Hand-over note after the visit to the district heating utility

The utility is renewing the wood-chip feed gates in its boiler houses and will buy by open tender, about 300 units a year. Each gate needs one single-acting air cylinder. Air pushes the rod out to throw a latch. When the safety circuit dumps the air, the rod must come home by itself.

**Work**
- Stroke 50 mm, never less, or the latch does not engage.
- Air at 1 to 10 bar, normally 6. The full stroke must still be made at 1 bar.
- 450 N push at the end of the stroke at 6 bar.
- Up to 500 mm/s, set by a throttle on their panel.
- The rod carries a 1 kg tool and may point level, up or down. Heavier loads have their own guides.
- Two million strokes between overhauls.

**Fit**
- The bracket has two M5 threads, 53 mm apart. The rod's axis runs midway between them, square to the line joining them and 21 mm off the bracket's face.
- A guard stands 46 mm from the bracket's face. Nothing may touch it.
- Room is 75 mm along the line of the holes, and 185 mm from rod tip to rear end with the rod home.
- The tool has an M10 x 1.25 thread. The 6 mm hose arrives from behind, on a G1/8 fitting.
- At most 0.9 kg, since one fitter changes units overhead.

**Surroundings**
- -10 to 80 °C, wood dust, some condensation.

**Tender terms**
- Any fitter must be able to open the unit with ordinary hand tools, and its seals must be catalogue sizes from more than one supplier.
- There must be room for the ratings where they can be read with the guard off.

We are a turning and milling shop. We have no foundry or moulding press, and two fitters assemble by hand.

## Design

**What the gate asks of the cylinder**

Three cases set the sizes. At 6 bar the rod must still push 450 N at the end of its stroke, against whatever brings it home. At 1 bar it must finish the stroke. With the air dumped and the rod pointing down, it must lift the 1 kg tool and about 0.2 kg of its own moving parts, which is 12 N, and drag its seals along, which I put at 10 N. The structure is sized for 10 bar.

**A bore between two standard sizes**

I allow 10% for seal friction and 56 N for the return spring at full stroke.

- 32 mm bore: 804 mm² x 0.6 MPa x 0.9 - 56 = 378 N. Too weak.
- 40 mm bore: strong enough, but with the axis 21 mm off the bracket it leaves 1 mm of wall.
- 35 mm bore: 962 mm² x 0.6 MPa x 0.9 - 56 = 463 N, with 3.5 mm of wall.

So the bore is 35 mm, for which a 35 x 27 lip seal is a catalogue part. The body is 42 mm wide, with the axis in its middle.

**A soft spring, half hidden in the front block**

The spring sits round the rod, ahead of the piston. It has 1.6 mm wire, 22 mm mean diameter, 14 active coils and a free length of 162 mm, which gives 0.45 N/mm. At home it is 87 mm long and pushes 34 N. At full stroke it is 36.5 mm long and pushes 56 N. A rate of 0.9 N/mm from the same 34 N would reach 79 N and pull the thrust at 6 bar down to 440 N.

A soft spring is long. Placed wholly in the barrel behind the same 40 mm block, it would add 36 mm and bring the cylinder to 204 mm. I sink it into a 25 mm pocket in the block instead, and the length at home is 168 mm.

Its corrected stress reaches about 840 MPa (8 x 56 x 22 / (π x 1.6³) x 1.1), so the wire must be shot-peened and preset, which the model doesn't call for yet. Two equal brass seats, with sleeves inside the coils, centre its ends, and together with the pocket they keep it from buckling. At full stroke their noses are still 4.5 mm apart.

**One pressure vessel, one dry joint**

A barrel open at both ends is easier to hone, but it needs a rear plug with its own seal. I make the bore blind, with the G1/8 port in the middle of the rear face, in line with the hose. That leaves enough metal to bevel the rear end 15 mm at 45° above and below, where a 35 mm plug seat would break out. The price is a run-out groove for the hone. There the wall under the bevels is 2.0 mm, with a hoop stress of 1 MPa x 17.65 / 2.0 = 9 MPa.

The chamber ahead of the piston is vented, and never takes the supply pressure. The joint between block and barrel needs no gasket, and the rod needs only a wiper.

Four M4 x 45 screws close the joint. On a 28 mm square they would cut into the 37 mm register, so they stand on 28 x 37 mm and the barrel is 50 mm high. At 2.5 N·m each clamps about 3,100 N; the air pulls with 962 N on all four.

**Holding on to the bracket**

Two M5 screws cross the block, with their heads sunk 5.5 mm deep. Proud heads would reach 47 mm and hit the guard. The 53 mm pitch makes the block 67 mm high.

At 10 bar the thrust acts 21 mm off the bracket and tips the block about its rear edge, 9.1 mm behind the screws: 962 x 21 / 9.1 = 2,220 N of lift. Two class 8.8 screws at 5.5 N·m clamp about 11,000 N. What remains, at a friction of 0.15, holds 1,300 N against the 962 N.

**Guiding the rod**

An oil-filled bronze bush, 12 x 14 x 15, sits mostly in the boss, and a split acetal band runs round the piston. Their centres are 102 mm apart at home and 51 mm at full stroke. With the rod out level and 1 kg at its tip, 97 mm ahead of the bush, the bush carries 9.8 x (97 + 51) / 51 = 28 N, or 0.16 MPa.

A spigot on the block centres in the barrel's register, so that bush and bore line up. With every limit at its worst, I estimate that the plays only just absorb the misalignment; the full tolerance sum is still to be done.

Thrust goes from the piston's hub into a shoulder on the rod, not through a thread. An M8 nut, sunk in the piston's rear, takes the smaller pulls of the return and of the front stop.

**Soft stops**

At 500 mm/s, 1.2 kg carries 0.15 J. Each end has a ring of TPU, 95 Shore A, that snaps into an undercut without glue. The front ring stands 1.5 mm proud and the rear one 1 mm. Between them the piston travels 50.5 mm.

The rear ring is notched. Without notches, 1 bar would act on a 22 mm circle only: 38 N against a 34 N spring, too little to break the seals loose.

**Cut from bar**

At 300 a year, cast housings would still need every bore and seat machined, so block and barrel are cut from 6061-T6 bar. Steel would weigh about three times as much and break the 0.9 kg limit. The bore is honed, hard anodised and polished, because the seal runs on it. The rod is 303 stainless, for the condensation. Piston, seats, band and both stop rings are turned.

**Air, dust and bought parts**

The only line is the 6 mm air hose; nothing is electric. The front chamber breathes through a 4 mm drilling and a porous bronze disc, 40 micron, on the guard side. Lip seal, 9 x 1.5 O-ring, 12 x 22 x 5 wiper, bush, disc, screws and nuts are all catalogue items.

**Putting it together and opening it**

1. The block takes bush, front spring seat, front ring, disc, wiper and spring.
2. The piston takes its O-ring, seal and band, then rod, washer and nut.
3. The barrel takes the rear ring, the greased piston and the rear spring seat.
4. The block goes over the rod and is pushed home with 34 N while the four screws go in. The rod leads the spring onto the rear seat's nose.
5. The rod nut and the label follow.

To service it, a fitter takes the cylinder off its bracket, takes off the tool and the rod nut, holds the block against the spring, removes four screws, and draws off the block and then the piston. Flats on the rod hold it while the piston nut is turned.

**Check against the brief**

- Stroke 50 mm: met, 50.5 mm, and 50.5 - 2 x 0.1 - 3 x 0.05 = 50.15 mm with rings, seats and piston at their limits.
- 450 N at 6 bar: 463 N calculated when level, 451 N when also lifting the tool. That leaves no room for more than the 10% friction allowed, or for a stronger spring, so it is to be tested, and the spring's force limits set before release.
- Full stroke at 1 bar: by calculation 30 N is left when level, 18 N when lifting the tool. To be tested at -10 °C.
- Return with 1 kg, rod down: 12 N to spare at home. To be tested at -10 °C, where grease stiffens.
- 10 bar: met for housing (9 MPa) and rod (962 N / 50 mm² = 19 MPa), which yield above 200 MPa, and for screws (12,400 N of clamp against 962 N). The front ring, which the thrust goes on squeezing, is to be tested.
- 500 mm/s: to be tested, since the breather disc may choke the stroke; its pressure drop at 0.42 l/s must be calculated first.
- Two million strokes: to be tested. I estimate a fatigue safety of 1.3 for the peened spring, and about 1.0 if peening is missed.
- Room: met, at 168 mm long, 67 mm high and 42.1 mm deep over the label (185, 75 and 46 allowed).
- Bracket, tool thread and port: met.
- Mass: met, 0.76 kg estimated.
- -10 to 80 °C: to be tested. The piston seal is rated to exactly 80 °C, with no margin, so its maker must confirm its life there, or the compound must change.
- Dust and condensation: to be tested.
- Hand tools: met, with 3 and 4 mm hex keys, 10 and 16 mm spanners and a 13 mm socket. The seals are catalogue sizes, but a second supplier for the 35 mm lip seal is still to be confirmed.
- Ratings: the label has the room, but its print is still to be set.

Three more limits stay open until the utility answers. The rod can turn freely, so the latch must keep its own orientation. Heavier guided loads need stops of their own. The return needs the throttle too: with the exhaust wide open and the rod pointing up, spring and weight could put (45 + 12) N x 0.05 m = 2.9 J into the rear stop. Unless their throttle also slows the dumped exhaust, that stop must be redesigned.

design.py (build123d, millimetres) builds the pieces and their assembly, and ends with product, the parts list, where each made piece names the folder of its shop programs.

FILE: design.py
"""Single-acting air cylinder, 35 mm bore, 50 mm stroke, 1 to 10 bar: air drives the rod out, a spring brings it home."""

import math

from build123d import *


# Ratings
BORE, STROKE = 35, 50
TRAVEL = STROKE + 0.5  # the stroke is held to +1/0, and the stops stand in the middle of that band
WORKING_BAR, MOST_BAR = 6, 10
EFFICIENCY = 0.9  # what the seal's friction leaves

# Both housings
WIDTH = 42
EDGE_R = 1.5
EDGE_BREAK = 0.4
LEAD = 0.5  # lead-in of seats, spigots and shaft ends
BREAK = 0.2  # edges of small turned pieces

# Front block: x runs rearward from its front face
BLOCK_L, BLOCK_H = 40, 67
BOSS_D, BOSS_L, BOSS_CHAMFER = 32, 18, 0.8
MOUNT_X, MOUNT_PITCH = 30.5, 53
MOUNT_D, MOUNT_CBORE_D, MOUNT_CBORE_DEPTH = 5.5, 9.5, 5.5  # for ISO 4762 M5 cap screws
SCREW_PITCH_Y, SCREW_PITCH_Z = 28, 37
SCREW_CLEAR_D, SCREW_CBORE_D, SCREW_CBORE_DEPTH = 4.5, 8, 4.2
BREATHER_X, BREATHER_D = 6.5, 10
BREATHER_T, BREATHER_PRESS = 3, 0.09
PLENUM_D, PLENUM_DEPTH = 8.5, 1  # room behind the disc
VENT_X, VENT_D = 8.5, 4  # its drilling, which opens behind the spring seat's flange
REGISTER_D, SPIGOT_L, SPIGOT_PLAY = 37, 3, 0.02
POCKET_D, POCKET_FLOOR, POCKET_STEP_D = 25, 4, 24  # spring pocket, with a step that grips the front spring seat
ROD_CLEAR_D = 12.6

# Barrel: x runs rearward from the joint face
BARREL_H, BARREL_STRAIGHT = 50, 63
BEVEL, BEVEL_R = 15, 3
BARREL_L = BARREL_STRAIGHT + BEVEL
REGISTER_DEPTH = SPIGOT_L + 0.2
BORE_LEAD_L = 2  # cone from the register to the bore, which lets the lip seal in
RUN_OUT_D, RUN_OUT_L = 35.3, 1.7  # for the hone, behind the seal's track
PORT_D, PORT_PITCH, PORT_CSINK_D = 9.728, 0.907, 10.4  # G1/8 to ISO 228-1
TAP_DEPTH, TAP_DRILL_DEPTH, TAP_CSINK_D = 11, 14, 4.6

# Cover screws, ISO 4762 M4 x 45, tightened to 2.5 N m
SCREW_D, SCREW_PITCH, SCREW_HEAD_D, SCREW_HEAD_H, SCREW_KEY, SCREW_KEY_DEPTH = 4, 0.7, 7, 4, 3, 2.2
SCREW_L = 45

# Bumpers: polyurethane rings, each with a bead that snaps behind the lip of its recess
FRONT_BUMPER_D, FRONT_BUMPER_BORE, FRONT_BUMPER_T = 32, 26, 3.5
REAR_BUMPER_D, REAR_BUMPER_BORE, REAR_BUMPER_T = 28, 22, 3
NOTCH_W, NOTCH_DEPTH = 4, 1  # in the rear bumper: they let the air reach the whole piston at home
BEAD_H, BEAD_T, BEAD_LEAD_L = 0.6, 1, 0.7
BUMPER_PLAY, RECESS_DEPTH, UNDERCUT_W = 0.2, 2, 1.1
FRONT_RECESS_D, REAR_RECESS_D = FRONT_BUMPER_D + BUMPER_PLAY, REAR_BUMPER_D + BUMPER_PLAY

# Rod bush and wiper
BUSH_D, BUSH_L, BUSH_PRESS, BUSH_CHAMFER = 14, 15, 0.03, 0.3  # r7 outside
BUSH_BORE = 12.04  # E7 as sold; pressed in on a 12 m5 mandrel, it closes to 12 H9
WIPER_D, WIPER_LIP = 22, 3
WIPER_T, WIPER_SEAT_DEPTH, WIPER_PRESS = 5, 5.5, 0.3
WIPER_LIP_PRESS, SEAL_LIP_PRESS, LIP_LAND = 0.2, 0.3, 0.1  # the lips are drawn free; fitted, they bend back by so much

# Piston: z runs rearward from the face that meets the front bumper
PISTON_L, PISTON_D, PISTON_FLANGE_D = 12, 34.5, 34
BAND_Z, BAND_GROOVE_D, BAND_GROOVE_W = 1.4, 32, 4.1
SEAL_Z, SEAL_GROOVE_D, SEAL_GROOVE_W = 7, 27, 3.6  # catalogue groove of a 35 x 27 lip seal
NECK_D, PISTON_WEB, NUT_RECESS_D = 9, 2.5, 20
HUB_L, HUB_PLAY = 8, 0.2  # centres the rear spring seat
ORING_CORD, ORING_Z, ORING_GROOVE_D, ORING_GROOVE_W = 1.5, -5, 11.4, 2
SEAL_W, SEAL_LIP_T = 3.25, 0.5
BAND_W, BAND_PLAY, BAND_GAP = 3.8, 0.1, 2

# Piston rod: z runs rearward from its tip
ROD_D, ROD_PLAY = 12, 0.03  # ground to f7
END_D, END_PITCH, END_L, END_RELIEF_D = 10, 1.25, 22, 8  # rod end as ISO 15552 gives it for a 32 bore
FLATS_AF, FLATS_L, ROD_OUT = 10, 6, 10
STUD_D, STUD_PITCH, STUD_RELIEF_D = 8, 1.25, 6.3  # for the piston nut, tightened to 4.5 N m
RELIEF_W, THREAD_CHAMFER = 2, 0.9
NECK_L, NECK_PLAY = HUB_L + PISTON_WEB - RELIEF_W, 0.02
TAIL_L = HUB_L + PISTON_L - 0.2
SEAL_LEAD_L, SEAL_LEAD = 1, 0.35  # tapers that let the wiper and the O-ring on

# Nuts and washer: ISO 4035 M10 x 1.25, ISO 4032 M8, ISO 7089 M8
ROD_NUT_AF, ROD_NUT_H, ROD_NUT_GAP = 16, 5, 3  # it locks the tool that the user screws on
PISTON_NUT_AF, PISTON_NUT_H = 13, 6.8
WASHER_D, WASHER_BORE, WASHER_T = 16, 8.4, 1.6

# Return spring and its seats: 34 N at home, against 12 N of rod and tool and 10 N of greased lips; 56 N at full stroke, against 96 N at 1 bar
WIRE, SPRING_MEAN_D, SPRING_COILS, SPRING_FREE = 1.6, 22, 14, 162
SEAT_PRESS, SEAT_T, SEAT_BORE, SEAT_BORE_DEPTH = 0.05, 2, 17.5, HUB_L + 0.5
SLEEVE_D, SEAT_L = 20, 18
NOSE_D, NOSE_L, NOSE_BORE = 13.2, 5, 12.5  # a cone that starts at the rod, and so finds the spring wherever it lies
SEAT_D, HUB_D = POCKET_STEP_D + SEAT_PRESS, SEAT_BORE - HUB_PLAY

# Rating label
LABEL_L, LABEL_H, LABEL_R, LABEL_GAP = 57, 17.5, 1, 1.5
LABEL_T = 0.1

# Fits to ISO 286, on the finished and coated pieces; a pair is the band under and over the size as drawn
GENERAL = "ISO 2768-mK"
BORE_FIT, WIPER_SEAT_FIT, BREATHER_SEAT_FIT = "H8", "H8", "H8"
REGISTER_FIT, SPIGOT_FIT = "H7", (-0.014, 0.011)  # 37 H7/g7: 0.01 to 0.06 of play
BUSH_SEAT_FIT, ROD_FIT = "JS7", (-0.004, 0.014)
PISTON_BORE_FIT, NECK_FIT, ORING_GROOVE_FIT = "H7", (-0.008, 0.007), "H9"  # 9 H7/f7; the O-ring is squeezed by 11 to 25%
BAND_GROOVE_FIT, BAND_BORE_FIT, BAND_FIT = "h8", "H9", "h9"  # the fitted band has 0.1 to 0.3 of play in the bore
LAND_FIT, FLANGE_FIT, SEAL_GROOVE_FIT = "h9", "h10", "h10"  # the band stands 0.12 or more above the lands
POCKET_STEP_FIT, SEAT_FIT = "H7", (-0.015, 0.006)  # 24 H7/s7
SEAT_BORE_FIT, HUB_FIT, SLEEVE_FIT = "H11", "h11", "h11"
RECESS_FIT, BUMPER_FIT = "H11", "js12"  # each bead catches by 0.35 a side or more

# Places along the product's x, with the rod at home
AXIS_Z = BLOCK_H / 2
FRONT_STOP_X = BLOCK_L + SPIGOT_L - RECESS_DEPTH + FRONT_BUMPER_T
PISTON_X = FRONT_STOP_X + TRAVEL
REAR_STOP_X = PISTON_X + PISTON_L
FLOOR_DEPTH = REAR_STOP_X + REAR_BUMPER_T - BLOCK_L
BORE_DEPTH = FLOOR_DEPTH - RECESS_DEPTH
HONED_DEPTH = BORE_DEPTH - RUN_OUT_L
TIP_X = -(BOSS_L + ROD_OUT + END_L)
SHOULDER_Z = PISTON_X - HUB_L - TIP_X
ROD_L = SHOULDER_Z + TAIL_L
SPRING_X = POCKET_FLOOR + SEAT_T
SPRING_L = PISTON_X - SEAT_T - SPRING_X

SCREW_PLACES = [(y * SCREW_PITCH_Y / 2, z * SCREW_PITCH_Z / 2) for y, z in ((-1, 1), (-1, -1), (1, -1), (1, 1))]
MOUNT_PLACES = [(MOUNT_X, z * MOUNT_PITCH / 2) for z in (1, -1)]

SPRING_RATE = 81500 * WIRE**4 / (8 * SPRING_MEAN_D**3 * SPRING_COILS)  # N/mm
ON_END = (Align.CENTER, Align.CENTER, Align.MIN)


def air_force(bar):
    """Newtons on the piston."""
    return bar / 10 * math.pi / 4 * BORE**2


def thrust(bar):
    """Net push in newtons at the end of the stroke."""
    return round(EFFICIENCY * air_force(bar) - SPRING_RATE * (SPRING_FREE - SPRING_L + TRAVEL))


def half_section(points, axis=Axis.Z):
    """The face to revolve about the axis, from points (diameter, place along the axis)."""
    with BuildSketch(Plane.XZ, mode=Mode.PRIVATE) as section:
        with BuildLine():
            Polyline([(d / 2, s) if axis == Axis.Z else (s, d / 2) for d, s in points], close=True)
        make_face()
    return section.sketch


def rims(part, axis, place, d):
    """The circular edges of diameter d at that place along the axis."""
    circles = part.edges().filter_by(GeomType.CIRCLE)
    return circles.filter_by(lambda e: abs(2 * e.radius - d) < 1e-3 and abs(e.arc_center.dot(axis.direction) - place) < 1e-3)


def bumper_recess(d, floor, way):
    """Points (diameter, place) from the floor of a bumper's recess to its mouth, which lies that way along the axis."""
    return [(d + 2 * BEAD_H, floor), (d + 2 * BEAD_H, floor + way * UNDERCUT_W), (d, floor + way * UNDERCUT_W), (d, floor + way * RECESS_DEPTH)]


def make_front_block():
    spigot_d, spigot_end = REGISTER_D - SPIGOT_PLAY, BLOCK_L + SPIGOT_L
    with BuildPart() as block:
        with BuildSketch(Plane.YZ):
            RectangleRounded(WIDTH, BLOCK_H, EDGE_R)
        extrude(amount=BLOCK_L)
        chamfer(block.faces().filter_by(Axis.X).edges(), EDGE_BREAK)

        # Boss in front, centring spigot behind
        with BuildSketch(Plane.YZ):
            Circle(BOSS_D / 2)
        extrude(amount=-BOSS_L)
        chamfer(rims(block, Axis.X, -BOSS_L, BOSS_D), BOSS_CHAMFER)
        with BuildSketch(Plane.YZ.offset(BLOCK_L)):
            Circle(spigot_d / 2)
        extrude(amount=SPIGOT_L)
        chamfer(rims(block, Axis.X, spigot_end, spigot_d), LEAD)

        # Wiper seat, rod passage, bush seat, spring pocket and bumper seat
        steps = [
            (0, -BOSS_L), (WIPER_D, -BOSS_L), (WIPER_D, WIPER_SEAT_DEPTH - BOSS_L), (ROD_CLEAR_D, WIPER_SEAT_DEPTH - BOSS_L),
            (ROD_CLEAR_D, POCKET_FLOOR - BUSH_L), (BUSH_D, POCKET_FLOOR - BUSH_L), (BUSH_D, POCKET_FLOOR),
            (POCKET_STEP_D, POCKET_FLOOR), (POCKET_STEP_D, SPRING_X), (POCKET_D, SPRING_X + LEAD), (POCKET_D, spigot_end - RECESS_DEPTH),
            *bumper_recess(FRONT_RECESS_D, spigot_end - RECESS_DEPTH, 1), (0, spigot_end),
        ]
        revolve(half_section(steps, Axis.X), Axis.X, mode=Mode.SUBTRACT)
        for place, d in ((-BOSS_L, WIPER_D), (POCKET_FLOOR, BUSH_D), (spigot_end - RECESS_DEPTH, POCKET_D)):
            chamfer(rims(block, Axis.X, place, d), LEAD)
        chamfer(rims(block, Axis.X, spigot_end, FRONT_RECESS_D), EDGE_BREAK)

        # Cover screws
        with Locations(Plane.YZ.reverse()), GridLocations(SCREW_PITCH_Y, SCREW_PITCH_Z, 2, 2):
            CounterBoreHole(SCREW_CLEAR_D / 2, SCREW_CBORE_D / 2, SCREW_CBORE_DEPTH)

        # Mounting holes and breather, from the label side
        side = Plane.XZ.offset(WIDTH / 2)
        with Locations(side), Locations(*MOUNT_PLACES):
            CounterBoreHole(MOUNT_D / 2, MOUNT_CBORE_D / 2, MOUNT_CBORE_DEPTH)
        with Locations(side), Locations((BREATHER_X, 0)):
            CounterBoreHole(PLENUM_D / 2, BREATHER_D / 2, BREATHER_T, BREATHER_T + PLENUM_DEPTH)
        with Locations(side), Locations((VENT_X, 0)):
            Hole(VENT_D / 2, WIDTH / 2)
        chamfer(rims(block, Axis.Y, -WIDTH / 2, MOUNT_CBORE_D) + rims(block, Axis.Y, -WIDTH / 2, BREATHER_D), BREAK)
    return block.part


def make_barrel():
    with BuildPart() as barrel:
        with BuildSketch(Plane.XZ) as side:
            Rectangle(BARREL_L, BARREL_H, align=(Align.MIN, Align.CENTER))
            chamfer(side.vertices().group_by(Axis.X)[-1], BEVEL)
            fillet(side.vertices().filter_by_position(Axis.X, BARREL_STRAIGHT, BARREL_L), BEVEL_R)
        extrude(amount=WIDTH / 2, both=True)
        fillet(barrel.faces().filter_by(Axis.Y).edges().filter_by(lambda e: e.center().X > 1), EDGE_R)
        chamfer(barrel.faces().sort_by(Axis.X)[0].edges(), EDGE_BREAK)

        # Register for the spigot, lead-in, honed bore with its run-out, and bumper seat of the one-piece barrel
        steps = [
            (0, 0), (REGISTER_D, 0), (REGISTER_D, REGISTER_DEPTH), (BORE, REGISTER_DEPTH + BORE_LEAD_L),
            (BORE, HONED_DEPTH), (RUN_OUT_D, HONED_DEPTH + LEAD), (RUN_OUT_D, BORE_DEPTH - LEAD), (RUN_OUT_D - 2 * LEAD, BORE_DEPTH),
            *reversed(bumper_recess(REAR_RECESS_D, FLOOR_DEPTH, -1)), (0, FLOOR_DEPTH),
        ]
        revolve(half_section(steps, Axis.X), Axis.X, mode=Mode.SUBTRACT)
        chamfer(rims(barrel, Axis.X, 0, REGISTER_D), LEAD)
        chamfer(rims(barrel, Axis.X, BORE_DEPTH, REAR_RECESS_D), EDGE_BREAK)

        # M4 threads, each ending in its tap drill's hole
        with Locations(Plane.YZ.reverse()), GridLocations(SCREW_PITCH_Y, SCREW_PITCH_Z, 2, 2):
            CounterSinkHole(SCREW_D / 2, TAP_CSINK_D / 2, TAP_DEPTH, 90)
            Hole((SCREW_D - SCREW_PITCH) / 2, TAP_DRILL_DEPTH)

        # G1/8 port; the fitting's ring seals on the rear face
        with Locations(Plane.YZ.offset(BARREL_L)):
            CounterSinkHole(PORT_D / 2, PORT_CSINK_D / 2, BARREL_L - BORE_DEPTH, 90)
    return barrel.part


def make_piston_rod():
    rod_d, neck_d, neck_end = ROD_D - ROD_PLAY, NECK_D - NECK_PLAY, SHOULDER_Z + NECK_L
    outline = [
        (0, 0), (END_D, 0), (END_D, END_L - RELIEF_W), (END_RELIEF_D, END_L - RELIEF_W), (END_RELIEF_D, END_L),
        (rod_d - 2 * SEAL_LEAD, END_L), (rod_d, END_L + SEAL_LEAD_L), (rod_d, SHOULDER_Z),
        (neck_d, SHOULDER_Z), (neck_d, neck_end - SEAL_LEAD_L), (neck_d - 2 * SEAL_LEAD, neck_end),
        (STUD_RELIEF_D, neck_end), (STUD_RELIEF_D, neck_end + RELIEF_W), (STUD_D, neck_end + RELIEF_W), (STUD_D, ROD_L), (0, ROD_L),
    ]
    with BuildPart() as rod:
        revolve(half_section(outline), Axis.Z)
        chamfer(rims(rod, Axis.Z, 0, END_D) + rims(rod, Axis.Z, ROD_L, STUD_D), THREAD_CHAMFER)

        # Spanner flats
        with BuildSketch(Plane.XY.offset(END_L)):
            Rectangle(2 * ROD_D, 2 * ROD_D)
            Rectangle(2 * ROD_D, FLATS_AF, mode=Mode.SUBTRACT)
        extrude(amount=FLATS_L, mode=Mode.SUBTRACT)
    return rod.part


def make_piston():
    with BuildPart() as piston:
        Cylinder(PISTON_D / 2, SEAL_Z, align=ON_END)
        Cylinder(PISTON_FLANGE_D / 2, PISTON_L, align=ON_END)
        with BuildSketch():
            Circle(HUB_D / 2)
        extrude(amount=-HUB_L)
        with Locations((0, 0, PISTON_L)):
            CounterBoreHole(NECK_D / 2, NUT_RECESS_D / 2, PISTON_L - PISTON_WEB)

        # Grooves for the wear band, the lip seal and the O-ring
        for z, width, inner, outer in (
            (BAND_Z, BAND_GROOVE_W, BAND_GROOVE_D, BORE),
            (SEAL_Z, SEAL_GROOVE_W, SEAL_GROOVE_D, BORE),
            (ORING_Z, ORING_GROOVE_W, NECK_D - 1, ORING_GROOVE_D),
        ):
            with BuildSketch(Plane.XY.offset(z)):
                Circle(outer / 2)
                Circle(inner / 2, mode=Mode.SUBTRACT)
            extrude(amount=width, mode=Mode.SUBTRACT)
        for z, d in ((-HUB_L, HUB_D), (0, PISTON_D), (PISTON_L, PISTON_FLANGE_D), (PISTON_L, NUT_RECESS_D)):
            chamfer(rims(piston, Axis.Z, z, d), LEAD)
        chamfer(rims(piston, Axis.Z, -HUB_L, NECK_D), EDGE_BREAK)
        chamfer(rims(piston, Axis.Z, SEAL_Z, PISTON_D) + rims(piston, Axis.Z, SEAL_Z + SEAL_GROOVE_W, PISTON_FLANGE_D), BREAK)
    return piston.part


def make_wear_band():
    with BuildPart() as band:
        with BuildSketch():
            Circle((BORE - BAND_PLAY) / 2)
            Circle(BAND_GROOVE_D / 2, mode=Mode.SUBTRACT)
        extrude(amount=BAND_W)
        chamfer(rims(band, Axis.Z, BAND_W, BORE - BAND_PLAY), EDGE_BREAK)

        # The slit lets it open over the piston and grow when warm
        Box(BORE, BAND_GAP, BAND_W, align=(Align.MIN, Align.CENTER, Align.MIN), mode=Mode.SUBTRACT)
    return band.part


def make_spring_seat():
    with BuildPart() as seat:
        Cylinder(SEAT_D / 2, SEAT_T, align=ON_END)
        Cylinder(SLEEVE_D / 2, SEAT_L - NOSE_L, align=ON_END)
        with Locations((0, 0, SEAT_L - NOSE_L)):
            Cone(SLEEVE_D / 2, NOSE_D / 2, NOSE_L, align=ON_END)
        with Locations(Plane.XY.reverse()):
            CounterBoreHole(NOSE_BORE / 2, SEAT_BORE / 2, SEAT_BORE_DEPTH)
        chamfer(rims(seat, Axis.Z, 0, SEAT_D) + rims(seat, Axis.Z, 0, SEAT_BORE), EDGE_BREAK)
        chamfer(rims(seat, Axis.Z, SEAT_BORE_DEPTH, NOSE_BORE), LEAD)
    return seat.part


def make_return_spring():
    # The room that its coils take at the fitted length
    with BuildPart() as spring:
        with BuildSketch():
            Circle((SPRING_MEAN_D + WIRE) / 2)
            Circle((SPRING_MEAN_D - WIRE) / 2, mode=Mode.SUBTRACT)
        extrude(amount=SPRING_L)
    return spring.part


def bumper_section(d, bore, t):
    """z = 0 meets the piston; the bead at the back has a lead-in, and a square shoulder that catches."""
    bead_d = d + 2 * BEAD_H
    return half_section([(bore, 0), (d, 0), (d, t - BEAD_T), (bead_d, t - BEAD_T), (bead_d, t - BEAD_LEAD_L), (d, t), (bore, t)])


def make_front_bumper():
    with BuildPart() as bumper:
        revolve(bumper_section(FRONT_BUMPER_D, FRONT_BUMPER_BORE, FRONT_BUMPER_T), Axis.Z)
    return bumper.part


def make_rear_bumper():
    with BuildPart() as bumper:
        revolve(bumper_section(REAR_BUMPER_D, REAR_BUMPER_BORE, REAR_BUMPER_T), Axis.Z)
        Box(BORE, NOTCH_W, NOTCH_DEPTH, align=ON_END, mode=Mode.SUBTRACT)
    return bumper.part


def make_label():
    with BuildPart() as label:
        with BuildSketch():
            RectangleRounded(LABEL_L, LABEL_H, LABEL_R)
        extrude(amount=LABEL_T)
    return label.part


def make_rod_bush():
    with BuildPart() as bush:
        Cylinder((BUSH_D + BUSH_PRESS) / 2, BUSH_L, align=ON_END)
        chamfer(bush.edges().filter_by(GeomType.CIRCLE), BUSH_CHAMFER)
        Hole(BUSH_BORE / 2)
        chamfer(rims(bush, Axis.Z, 0, BUSH_BORE) + rims(bush, Axis.Z, BUSH_L, BUSH_BORE), BREAK)
    return bush.part


def make_breather_filter():
    # Air passes through its pores; it is drawn solid
    with BuildPart() as disc:
        Cylinder((BREATHER_D + BREATHER_PRESS) / 2, BREATHER_T, align=ON_END)
        chamfer(disc.edges().sort_by(Axis.Z)[0], EDGE_BREAK)
    return disc.part


def make_rod_wiper():
    """z = 0 is its outer face, and the lip stands out toward -z."""
    # The steel ring inside the rubber is left out
    outer, lip = WIPER_D + WIPER_PRESS, ROD_D - ROD_PLAY - 2 * WIPER_LIP_PRESS
    outline = [
        (outer, 0), (outer, WIPER_T), (ROD_D + 2, WIPER_T), (ROD_D + 2, 0.5), (lip, LIP_LAND - WIPER_LIP),
        (lip, -WIPER_LIP), (ROD_D + 1.2, -WIPER_LIP), (ROD_D + 5, 0),
    ]
    with BuildPart() as wiper:
        revolve(half_section(outline), Axis.Z)
        chamfer(rims(wiper, Axis.Z, WIPER_T, outer), LEAD)
    return wiper.part


def make_piston_seal():
    """A U-ring: its heel is at z = 0, and its lips open toward the pressure."""
    inner, outer = SEAL_GROOVE_D - 2 * SEAL_LIP_PRESS, BORE + 2 * SEAL_LIP_PRESS
    heel_in, heel_out, waist = SEAL_GROOVE_D + 0.4, BORE - 1, SEAL_W / 2
    outline = [
        (heel_in, 0), (heel_out, 0), (heel_out, waist), (outer, SEAL_W - LIP_LAND), (outer, SEAL_W), (outer - 2 * SEAL_LIP_T, SEAL_W),
        (heel_out - 2.6 * SEAL_LIP_T, waist), (heel_in + 2.6 * SEAL_LIP_T, waist), (inner + 2 * SEAL_LIP_T, SEAL_W),
        (inner, SEAL_W), (inner, SEAL_W - LIP_LAND), (heel_in, waist),
    ]
    with BuildPart() as seal:
        revolve(half_section(outline), Axis.Z)
    return seal.part


def make_piston_o_ring():
    with BuildPart() as ring:
        Torus((NECK_D + ORING_CORD) / 2, ORING_CORD / 2)
    return ring.part


def make_cover_screw():
    with BuildPart() as screw:
        Cylinder(SCREW_HEAD_D / 2, SCREW_HEAD_H, align=ON_END)
        with BuildSketch():
            Circle(SCREW_D / 2)
        extrude(amount=-SCREW_L)
        chamfer(rims(screw, Axis.Z, SCREW_HEAD_H, SCREW_HEAD_D) + rims(screw, Axis.Z, -SCREW_L, SCREW_D), EDGE_BREAK)
        with BuildSketch(Plane.XY.offset(SCREW_HEAD_H)):
            RegularPolygon(SCREW_KEY / 2, 6, major_radius=False)
        extrude(amount=-SCREW_KEY_DEPTH, mode=Mode.SUBTRACT)
    return screw.part


def hex_nut(d, across_flats, height):
    corners = across_flats / math.cos(math.radians(30))
    rise = (corners - across_flats) / 2 * math.tan(math.radians(30))
    outline = [(d, 0), (across_flats, 0), (corners, rise), (corners, height - rise), (across_flats, height), (d, height)]
    with BuildPart() as nut:
        with BuildSketch():
            RegularPolygon(across_flats / 2, 6, major_radius=False)
        extrude(amount=height)
        revolve(half_section(outline), Axis.Z, mode=Mode.INTERSECT)
    return nut.part


def make_piston_nut():
    return hex_nut(STUD_D, PISTON_NUT_AF, PISTON_NUT_H)


def make_rod_nut():
    return hex_nut(END_D, ROD_NUT_AF, ROD_NUT_H)


def make_piston_washer():
    with BuildPart() as washer:
        Cylinder(WASHER_D / 2, WASHER_T, align=ON_END)
        Hole(WASHER_BORE / 2)
    return washer.part


def rearward(x):
    """On the cylinder's axis, with the piece's z toward the port."""
    return Location((x, 0, AXIS_Z), (0, 90, 0))


def forward(x, y=0, z=0):
    """With the piece's z toward the rod's tip."""
    return Location((x, y, AXIS_Z + z), (0, -90, 0))


def on_side(x, depth=0):
    """On the label side at mid height, with the piece's z outward."""
    return Location((x, depth - WIDTH / 2, AXIS_Z), (90, 0, 0))


if __name__ == "__main__":
    seat, screw = make_spring_seat(), make_cover_screw()
    assembly = Compound(children=[
        Location((0, 0, AXIS_Z)) * make_front_block(),  # Front block-1
        Location((BLOCK_L, 0, AXIS_Z)) * make_barrel(),  # Barrel-1
        rearward(POCKET_FLOOR - BUSH_L) * make_rod_bush(),  # Rod bush-1
        rearward(WIPER_SEAT_DEPTH - WIPER_T - BOSS_L) * make_rod_wiper(),  # Rod wiper-1
        on_side(BREATHER_X, BREATHER_T) * make_breather_filter(),  # Breather filter-1
        forward(FRONT_STOP_X) * make_front_bumper(),  # Front bumper-1
        rearward(REAR_STOP_X) * make_rear_bumper(),  # Rear bumper-1
        *[forward(SCREW_CBORE_DEPTH, y, z) * screw for y, z in SCREW_PLACES],  # Cover screw, thread lock
        on_side(BLOCK_L + LABEL_GAP + LABEL_L / 2) * make_label(),  # Label-1
        rearward(POCKET_FLOOR) * seat,  # Spring seat-1
        rearward(SPRING_X) * make_return_spring(),  # Return spring-1
        forward(PISTON_X) * seat,  # Spring seat-2
        rearward(TIP_X) * make_piston_rod(),  # Piston rod-1
        rearward(PISTON_X) * make_piston(),  # Piston-1
        rearward(PISTON_X + ORING_Z + ORING_GROOVE_W / 2) * make_piston_o_ring(),  # Piston O-ring-1
        rearward(PISTON_X + BAND_Z + (BAND_GROOVE_W - BAND_W) / 2) * Rot(0, 0, 180) * make_wear_band(),  # Wear band-1
        rearward(PISTON_X + SEAL_Z) * make_piston_seal(),  # Piston seal-1
        rearward(PISTON_X + PISTON_WEB) * make_piston_washer(),  # Piston washer-1
        rearward(PISTON_X + PISTON_WEB + WASHER_T) * make_piston_nut(),  # Piston nut, thread lock-1
        forward(TIP_X + END_L - ROD_NUT_GAP) * make_rod_nut(),  # Rod nut-1
    ])

    FRONT, REAR, SIDE = [-1, 0, 0], [1, 0, 0], [0, -1, 0]
    COVER_SCREWS = [f"Cover screw, thread lock-{n + 1}" for n in range(len(SCREW_PLACES))]

    def thread(male, d, pitch, start, end):
        return {"male": male, "d": d, "pitch": pitch, "from": start, "to": end}

    def along_x(d, x, fit, **more):
        """The fit of a round face about the piece's x."""
        return {"at": [x, 0, d / 2], "size": fit, **more}

    def along_z(d, z, fit, **more):
        """The fit of a round face about the piece's z."""
        return {"at": [0, d / 2, z], "size": fit, **more}

    def bumper_limits(d, t):
        bead_z = t - (BEAD_T + BEAD_LEAD_L) / 2
        return {"general": GENERAL, "features": [along_z(d, t / 2, BUMPER_FIT), along_z(d + 2 * BEAD_H, bead_z, BUMPER_FIT)]}

    product = {
        "name": "Single-acting pneumatic cylinder, 35 mm bore, 50 mm stroke",
        "yearly": 300,
        "pieces": {
            "Front block": {"folder": "front_block", "material": "aluminium 6061-T6", "finish": "anodised aluminium"},
            "Barrel": {"folder": "barrel", "material": "aluminium 6061-T6", "finish": "anodised aluminium",
                       "threads": [thread(False, PORT_D, PORT_PITCH, [BARREL_L, 0, 0], [FLOOR_DEPTH, 0, 0])]},
            "Piston rod": {"folder": "piston_rod", "material": "stainless steel 303", "finish": "stainless steel",
                           "threads": [thread(True, END_D, END_PITCH, [0, 0, 0], [0, 0, END_L - RELIEF_W]),
                                       thread(True, STUD_D, STUD_PITCH, [0, 0, ROD_L], [0, 0, SHOULDER_Z + NECK_L + RELIEF_W])]},
            "Piston": {"folder": "piston", "material": "aluminium 6061-T6", "finish": "aluminium"},
            "Wear band": {"folder": "wear_band", "material": "acetal (POM)", "finish": "white plastic", "flexible": True},
            "Spring seat": {"folder": "spring_seat", "material": "brass C360", "finish": "brass"},
            "Return spring": {"folder": "return_spring", "material": "spring steel", "finish": "zinc steel"},
            # The bumpers are turned from polyurethane seal stock of 95 Shore A, good for 100 C
            "Front bumper": {"folder": "front_bumper", "material": "TPU", "finish": "#b5402f rubber"},
            "Rear bumper": {"folder": "rear_bumper", "material": "TPU", "finish": "#b5402f rubber"},
            "Label": {"folder": "label", "material": "PET", "finish": "white plastic"},
            "Rod bush": {"bought": "oil-filled sintered bronze bush 12x14x15, bore E7, outside r7", "material": "sintered bronze", "finish": "bronze", "grams": 4},
            "Breather filter": {"bought": "porous sintered bronze breather filter disc 10x3, 40 micron, press-in, outside +0.06/+0.12", "material": "sintered bronze", "finish": "bronze", "grams": 1.3},
            "Rod wiper": {"bought": "rod wiper 12x22x5/8, NBR on a steel ring, press-in", "material": "rubber NBR", "finish": "black rubber", "grams": 3},
            "Piston seal": {"bought": "pneumatic piston lip seal 35x27x3.25, polyurethane 90 Shore A, 16 bar, 80 C", "material": "TPU", "finish": "#2f8fb5 rubber", "grams": 1},
            "Piston O-ring": {"bought": "ORING 9x1.5", "material": "rubber NBR"},
            "Cover screw, thread lock": {"bought": "ISO4762 M4x45", "finish": "zinc steel"},
            "Piston washer": {"bought": "ISO7089 M8"},
            "Piston nut, thread lock": {"bought": "ISO4032 M8"},
            "Rod nut": {"bought": "ISO4035 M10x1.25", "finish": "zinc steel"},
        },
        "bodies": {
            "housing": ["Front block-1", "Barrel-1"],
            "rod": ["Piston rod-1", "Piston-1", "Piston O-ring-1", "Wear band-1", "Piston seal-1", "Piston washer-1",
                    "Piston nut, thread lock-1", "Spring seat-2", "Rod nut-1"],
        },
        "joins": [
            ["Rod bush-1", "Front block-1", "press"],
            ["Rod wiper-1", "Front block-1", "press"],
            ["Breather filter-1", "Front block-1", "press"],
            ["Spring seat-1", "Front block-1", "press"],
            ["Front bumper-1", "Front block-1", "snap"],
            ["Rear bumper-1", "Barrel-1", "snap"],
            ["Label-1", "Barrel-1", "glue"],  # self-adhesive
        ],
        # The rod has no key, and can also be spun about this axis; only the driven slide is listed
        "joints": [{"name": "stroke", "type": "slide", "on": "housing", "moves": "rod", "at": [-BOSS_L, 0, AXIS_Z], "axis": FRONT, "range": [0, TRAVEL]}],
        "stops": [
            {"joint": "stroke", "at": 0, "between": ["Piston-1", "Rear bumper-1"]},
            {"joint": "stroke", "at": TRAVEL, "between": ["Piston-1", "Front bumper-1"]},
        ],
        "springs": [{"copy": "Return spring-1", "from": ["housing", [SPRING_X, 0, AXIS_Z]], "to": ["rod", [SPRING_X + SPRING_L, 0, AXIS_Z]]}],
        # Supply: filtered air at 1 to 10 bar from the machine's 3/2 valve, 0.34 litres a stroke at 6 bar, into the G1/8 port.
        # The cylinder is greased for life, so the air may be dry or oiled.
        # The front chamber breathes through the bronze disc. Dumping the air sends the rod home. Nothing is electric.
        "drives": [{"joint": "stroke", "by": ["Barrel-1", "Piston-1"], "rated": thrust(WORKING_BAR), "peak": thrust(MOST_BAR), "speed": 500}],
        "tools": [{"on": "Piston rod-1", "at": [TIP_X, 0, AXIS_Z], "payload_kg": 1}],
        # Grease: lithium soap, NLGI 2, for pneumatic seals, -30 to 120 C, 2 g in all; none on the breather
        "order": [
            {"group": "head", "steps": [
                {"put": ["Front block-1"]},
                {"put": ["Rod bush-1"], "from": REAR, "travel": 60},  # on a shouldered 12 m5 sizing mandrel; then it is gauged to 12 H9
                {"put": ["Spring seat-1"], "from": REAR, "travel": 45},  # with a tube punch on its flange
                {"put": ["Front bumper-1"], "from": REAR, "travel": 10},
                {"put": ["Breather filter-1"], "from": SIDE, "travel": 10},
                {"put": ["Rod wiper-1"], "from": FRONT, "travel": 10},  # the room behind its lip is filled with grease
                {"put": ["Return spring-1"], "from": REAR, "travel": 45},  # greased; the pocket and the seat's sleeve hold it
            ]},
            {"group": "piston", "steps": [
                {"put": ["Piston-1"]},
                {"put": ["Piston O-ring-1"], "from": FRONT, "travel": 10},
                {"put": ["Piston seal-1"], "from": REAR, "travel": 10},
                {"put": ["Wear band-1"], "from": FRONT, "travel": 15},
                {"put": ["Piston rod-1"], "from": FRONT, "travel": 30},
                {"put": ["Piston washer-1"], "from": REAR, "travel": 15},
                {"put": ["Piston nut, thread lock-1"], "from": REAR, "travel": 15},
            ]},
            {"put": ["Barrel-1"]},  # it lies on its side in a nest
            {"put": ["Rear bumper-1"], "from": FRONT, "travel": 75},  # on a punch that the bore guides
            {"put": ["@piston"], "from": FRONT, "travel": 75},  # bore, seal, band and rod are greased first
            {"put": ["Spring seat-2"], "from": FRONT, "travel": 150},
            # A pointed sleeve over the rod's thread leads it through seat, bush and wiper. The rod leads the spring onto the rear seat's nose,
            # and the head is pushed home with 34 N and held there; the spring is listed at its fitted length
            {"put": ["@head"], "from": FRONT, "travel": 150},
            {"put": COVER_SCREWS, "from": FRONT, "travel": 70},
            {"put": ["Rod nut-1"], "from": FRONT, "travel": 25},  # run on loose, as it is supplied
            {"put": ["Label-1"], "from": SIDE, "travel": 10},
        ],
        "show": [
            {"move": {"stroke": TRAVEL}, "seconds": 1},
            {"move": {"stroke": TRAVEL}, "seconds": 0.6},
            {"move": {"stroke": 0}, "seconds": 1.4},
            {"move": {"stroke": TRAVEL}, "seconds": 1},
            {"move": {"stroke": TRAVEL}, "seconds": 0.6},
            {"move": {"stroke": 0}, "seconds": 1.4},
        ],
        "stands": False,
        "mounted": ["Front block-1"],  # by two M5 screws through its cross holes
        "spec": {
            "grams": 760,
            "celsius": [-10, 80],
            "mates": [["Barrel-1", "G1/8"], ["Piston rod-1", "M10x1.25"]],
            "work": [{"drive": "stroke", "by": "fluid", "out": "stroke", "travel": STROKE, "newtons": 450, "rated": round(EFFICIENCY * air_force(WORKING_BAR))}],
            "loads": [{"in": "Barrel-1", "bar": MOST_BAR}, {"joint": "stroke", "newtons": round(air_force(MOST_BAR))}],
            "flows": [{"of": "air", "bar": MOST_BAR, "in": [BLOCK_L + BARREL_L - 1, 0, AXIS_Z], "out": [REAR_STOP_X + 1, 0, AXIS_Z + NUT_RECESS_D / 2], "bore": 6},
                      {"of": "air", "bar": 0, "in": [BLOCK_L + STROKE / 2, 0, AXIS_Z + (BORE + POCKET_D) / 4],
                       "out": [BREATHER_X, BREATHER_T + PLENUM_DEPTH / 2 - WIDTH / 2, AXIS_Z]}],
        },
        "tolerances": {
            "Front block": {
                "general": GENERAL, "datums": [[BLOCK_L, 0, MOUNT_PITCH / 2], [BLOCK_L + 1, 0, (REGISTER_D - SPIGOT_PLAY) / 2], [MOUNT_X / 2, WIDTH / 2, 0]],
                "features": [
                    along_x(REGISTER_D - SPIGOT_PLAY, BLOCK_L + 1, SPIGOT_FIT),
                    along_x(BUSH_D, POCKET_FLOOR - BUSH_L / 2, BUSH_SEAT_FIT, position=0.03),
                    along_x(WIPER_D, WIPER_SEAT_DEPTH / 2 - BOSS_L, WIPER_SEAT_FIT, position=0.1),
                    along_x(POCKET_STEP_D, POCKET_FLOOR + SEAT_T / 2, POCKET_STEP_FIT, position=0.05),
                    along_x(FRONT_RECESS_D, BLOCK_L + SPIGOT_L - RECESS_DEPTH + UNDERCUT_W + BREAK, RECESS_FIT),
                    along_x(FRONT_RECESS_D + 2 * BEAD_H, BLOCK_L + SPIGOT_L - RECESS_DEPTH + UNDERCUT_W / 2, RECESS_FIT),
                    {"at": [BREATHER_X, BREATHER_T / 2 - WIDTH / 2, BREATHER_D / 2], "size": BREATHER_SEAT_FIT},
                    {"at": [BLOCK_L + SPIGOT_L - RECESS_DEPTH, 0, FRONT_BUMPER_D / 2 - 1], "place": 0.05},
                ]},
            "Barrel": {
                "general": GENERAL, "datums": [[0, 0, BARREL_H / 2 - 2], [REGISTER_DEPTH / 2, 0, REGISTER_D / 2], [BORE_DEPTH / 2, WIDTH / 2, 0]],
                "features": [
                    along_x(REGISTER_D, REGISTER_DEPTH / 2, REGISTER_FIT),
                    along_x(BORE, BORE_DEPTH / 2, BORE_FIT, position=0.03, ra=0.4),
                    along_x(REAR_RECESS_D, FLOOR_DEPTH - UNDERCUT_W - BREAK, RECESS_FIT),
                    along_x(REAR_RECESS_D + 2 * BEAD_H, FLOOR_DEPTH - UNDERCUT_W / 2, RECESS_FIT),
                    {"at": [FLOOR_DEPTH, 0, REAR_BUMPER_D / 2 - 1], "place": 0.05},
                ]},
            "Piston": {
                "general": GENERAL, "datums": [[PISTON_D / 2 - 2, 0, 0], [NECK_D / 2, 0, ORING_Z - 1]],
                "features": [
                    along_z(NECK_D, ORING_Z - 1, PISTON_BORE_FIT),
                    along_z(NECK_D, PISTON_WEB / 2, PISTON_BORE_FIT),
                    along_z(ORING_GROOVE_D, ORING_Z + ORING_GROOVE_W / 2, ORING_GROOVE_FIT, ra=1.6),
                    along_z(BAND_GROOVE_D, BAND_Z + BAND_GROOVE_W / 2, BAND_GROOVE_FIT, position=0.02),
                    along_z(PISTON_D, BAND_Z - BREAK, LAND_FIT),
                    along_z(PISTON_D, SEAL_Z - LEAD, LAND_FIT),
                    along_z(SEAL_GROOVE_D, SEAL_Z + SEAL_GROOVE_W / 2, SEAL_GROOVE_FIT, ra=1.6),
                    along_z(PISTON_FLANGE_D, SEAL_Z + SEAL_GROOVE_W + LEAD, FLANGE_FIT),
                    along_z(HUB_D, -HUB_L / 2, HUB_FIT),
                    {"at": [PISTON_FLANGE_D / 2 - 2, 0, PISTON_L], "place": 0.05},
                ]},
            "Piston rod": {
                "general": GENERAL, "datums": [[(ROD_D + NECK_D) / 4, 0, SHOULDER_Z], [(ROD_D - ROD_PLAY) / 2, 0, ROD_L / 2]],
                "features": [
                    along_z(ROD_D - ROD_PLAY, ROD_L / 2, ROD_FIT, ra=0.2),
                    along_z(NECK_D - NECK_PLAY, SHOULDER_Z + NECK_L / 2, NECK_FIT, position=0.025, ra=0.8),
                ]},
            "Wear band": {"general": GENERAL, "features": [along_z(BAND_GROOVE_D, BAND_W / 2, BAND_BORE_FIT), along_z(BORE - BAND_PLAY, BAND_W / 2, BAND_FIT)]},
            "Spring seat": {
                "general": GENERAL, "datums": [[SEAT_D / 2, 0, SEAT_T / 2]],
                "features": [
                    along_z(SEAT_D, SEAT_T / 2, SEAT_FIT),
                    along_z(SLEEVE_D, SEAT_L / 2, SLEEVE_FIT),
                    along_z(SEAT_BORE, SEAT_BORE_DEPTH / 2, SEAT_BORE_FIT),
                    along_z(NOSE_BORE, SEAT_L - NOSE_L, SEAT_BORE_FIT, position=0.1),
                ]},
            "Front bumper": bumper_limits(FRONT_BUMPER_D, FRONT_BUMPER_T),
            "Rear bumper": bumper_limits(REAR_BUMPER_D, REAR_BUMPER_T),
        },
    }
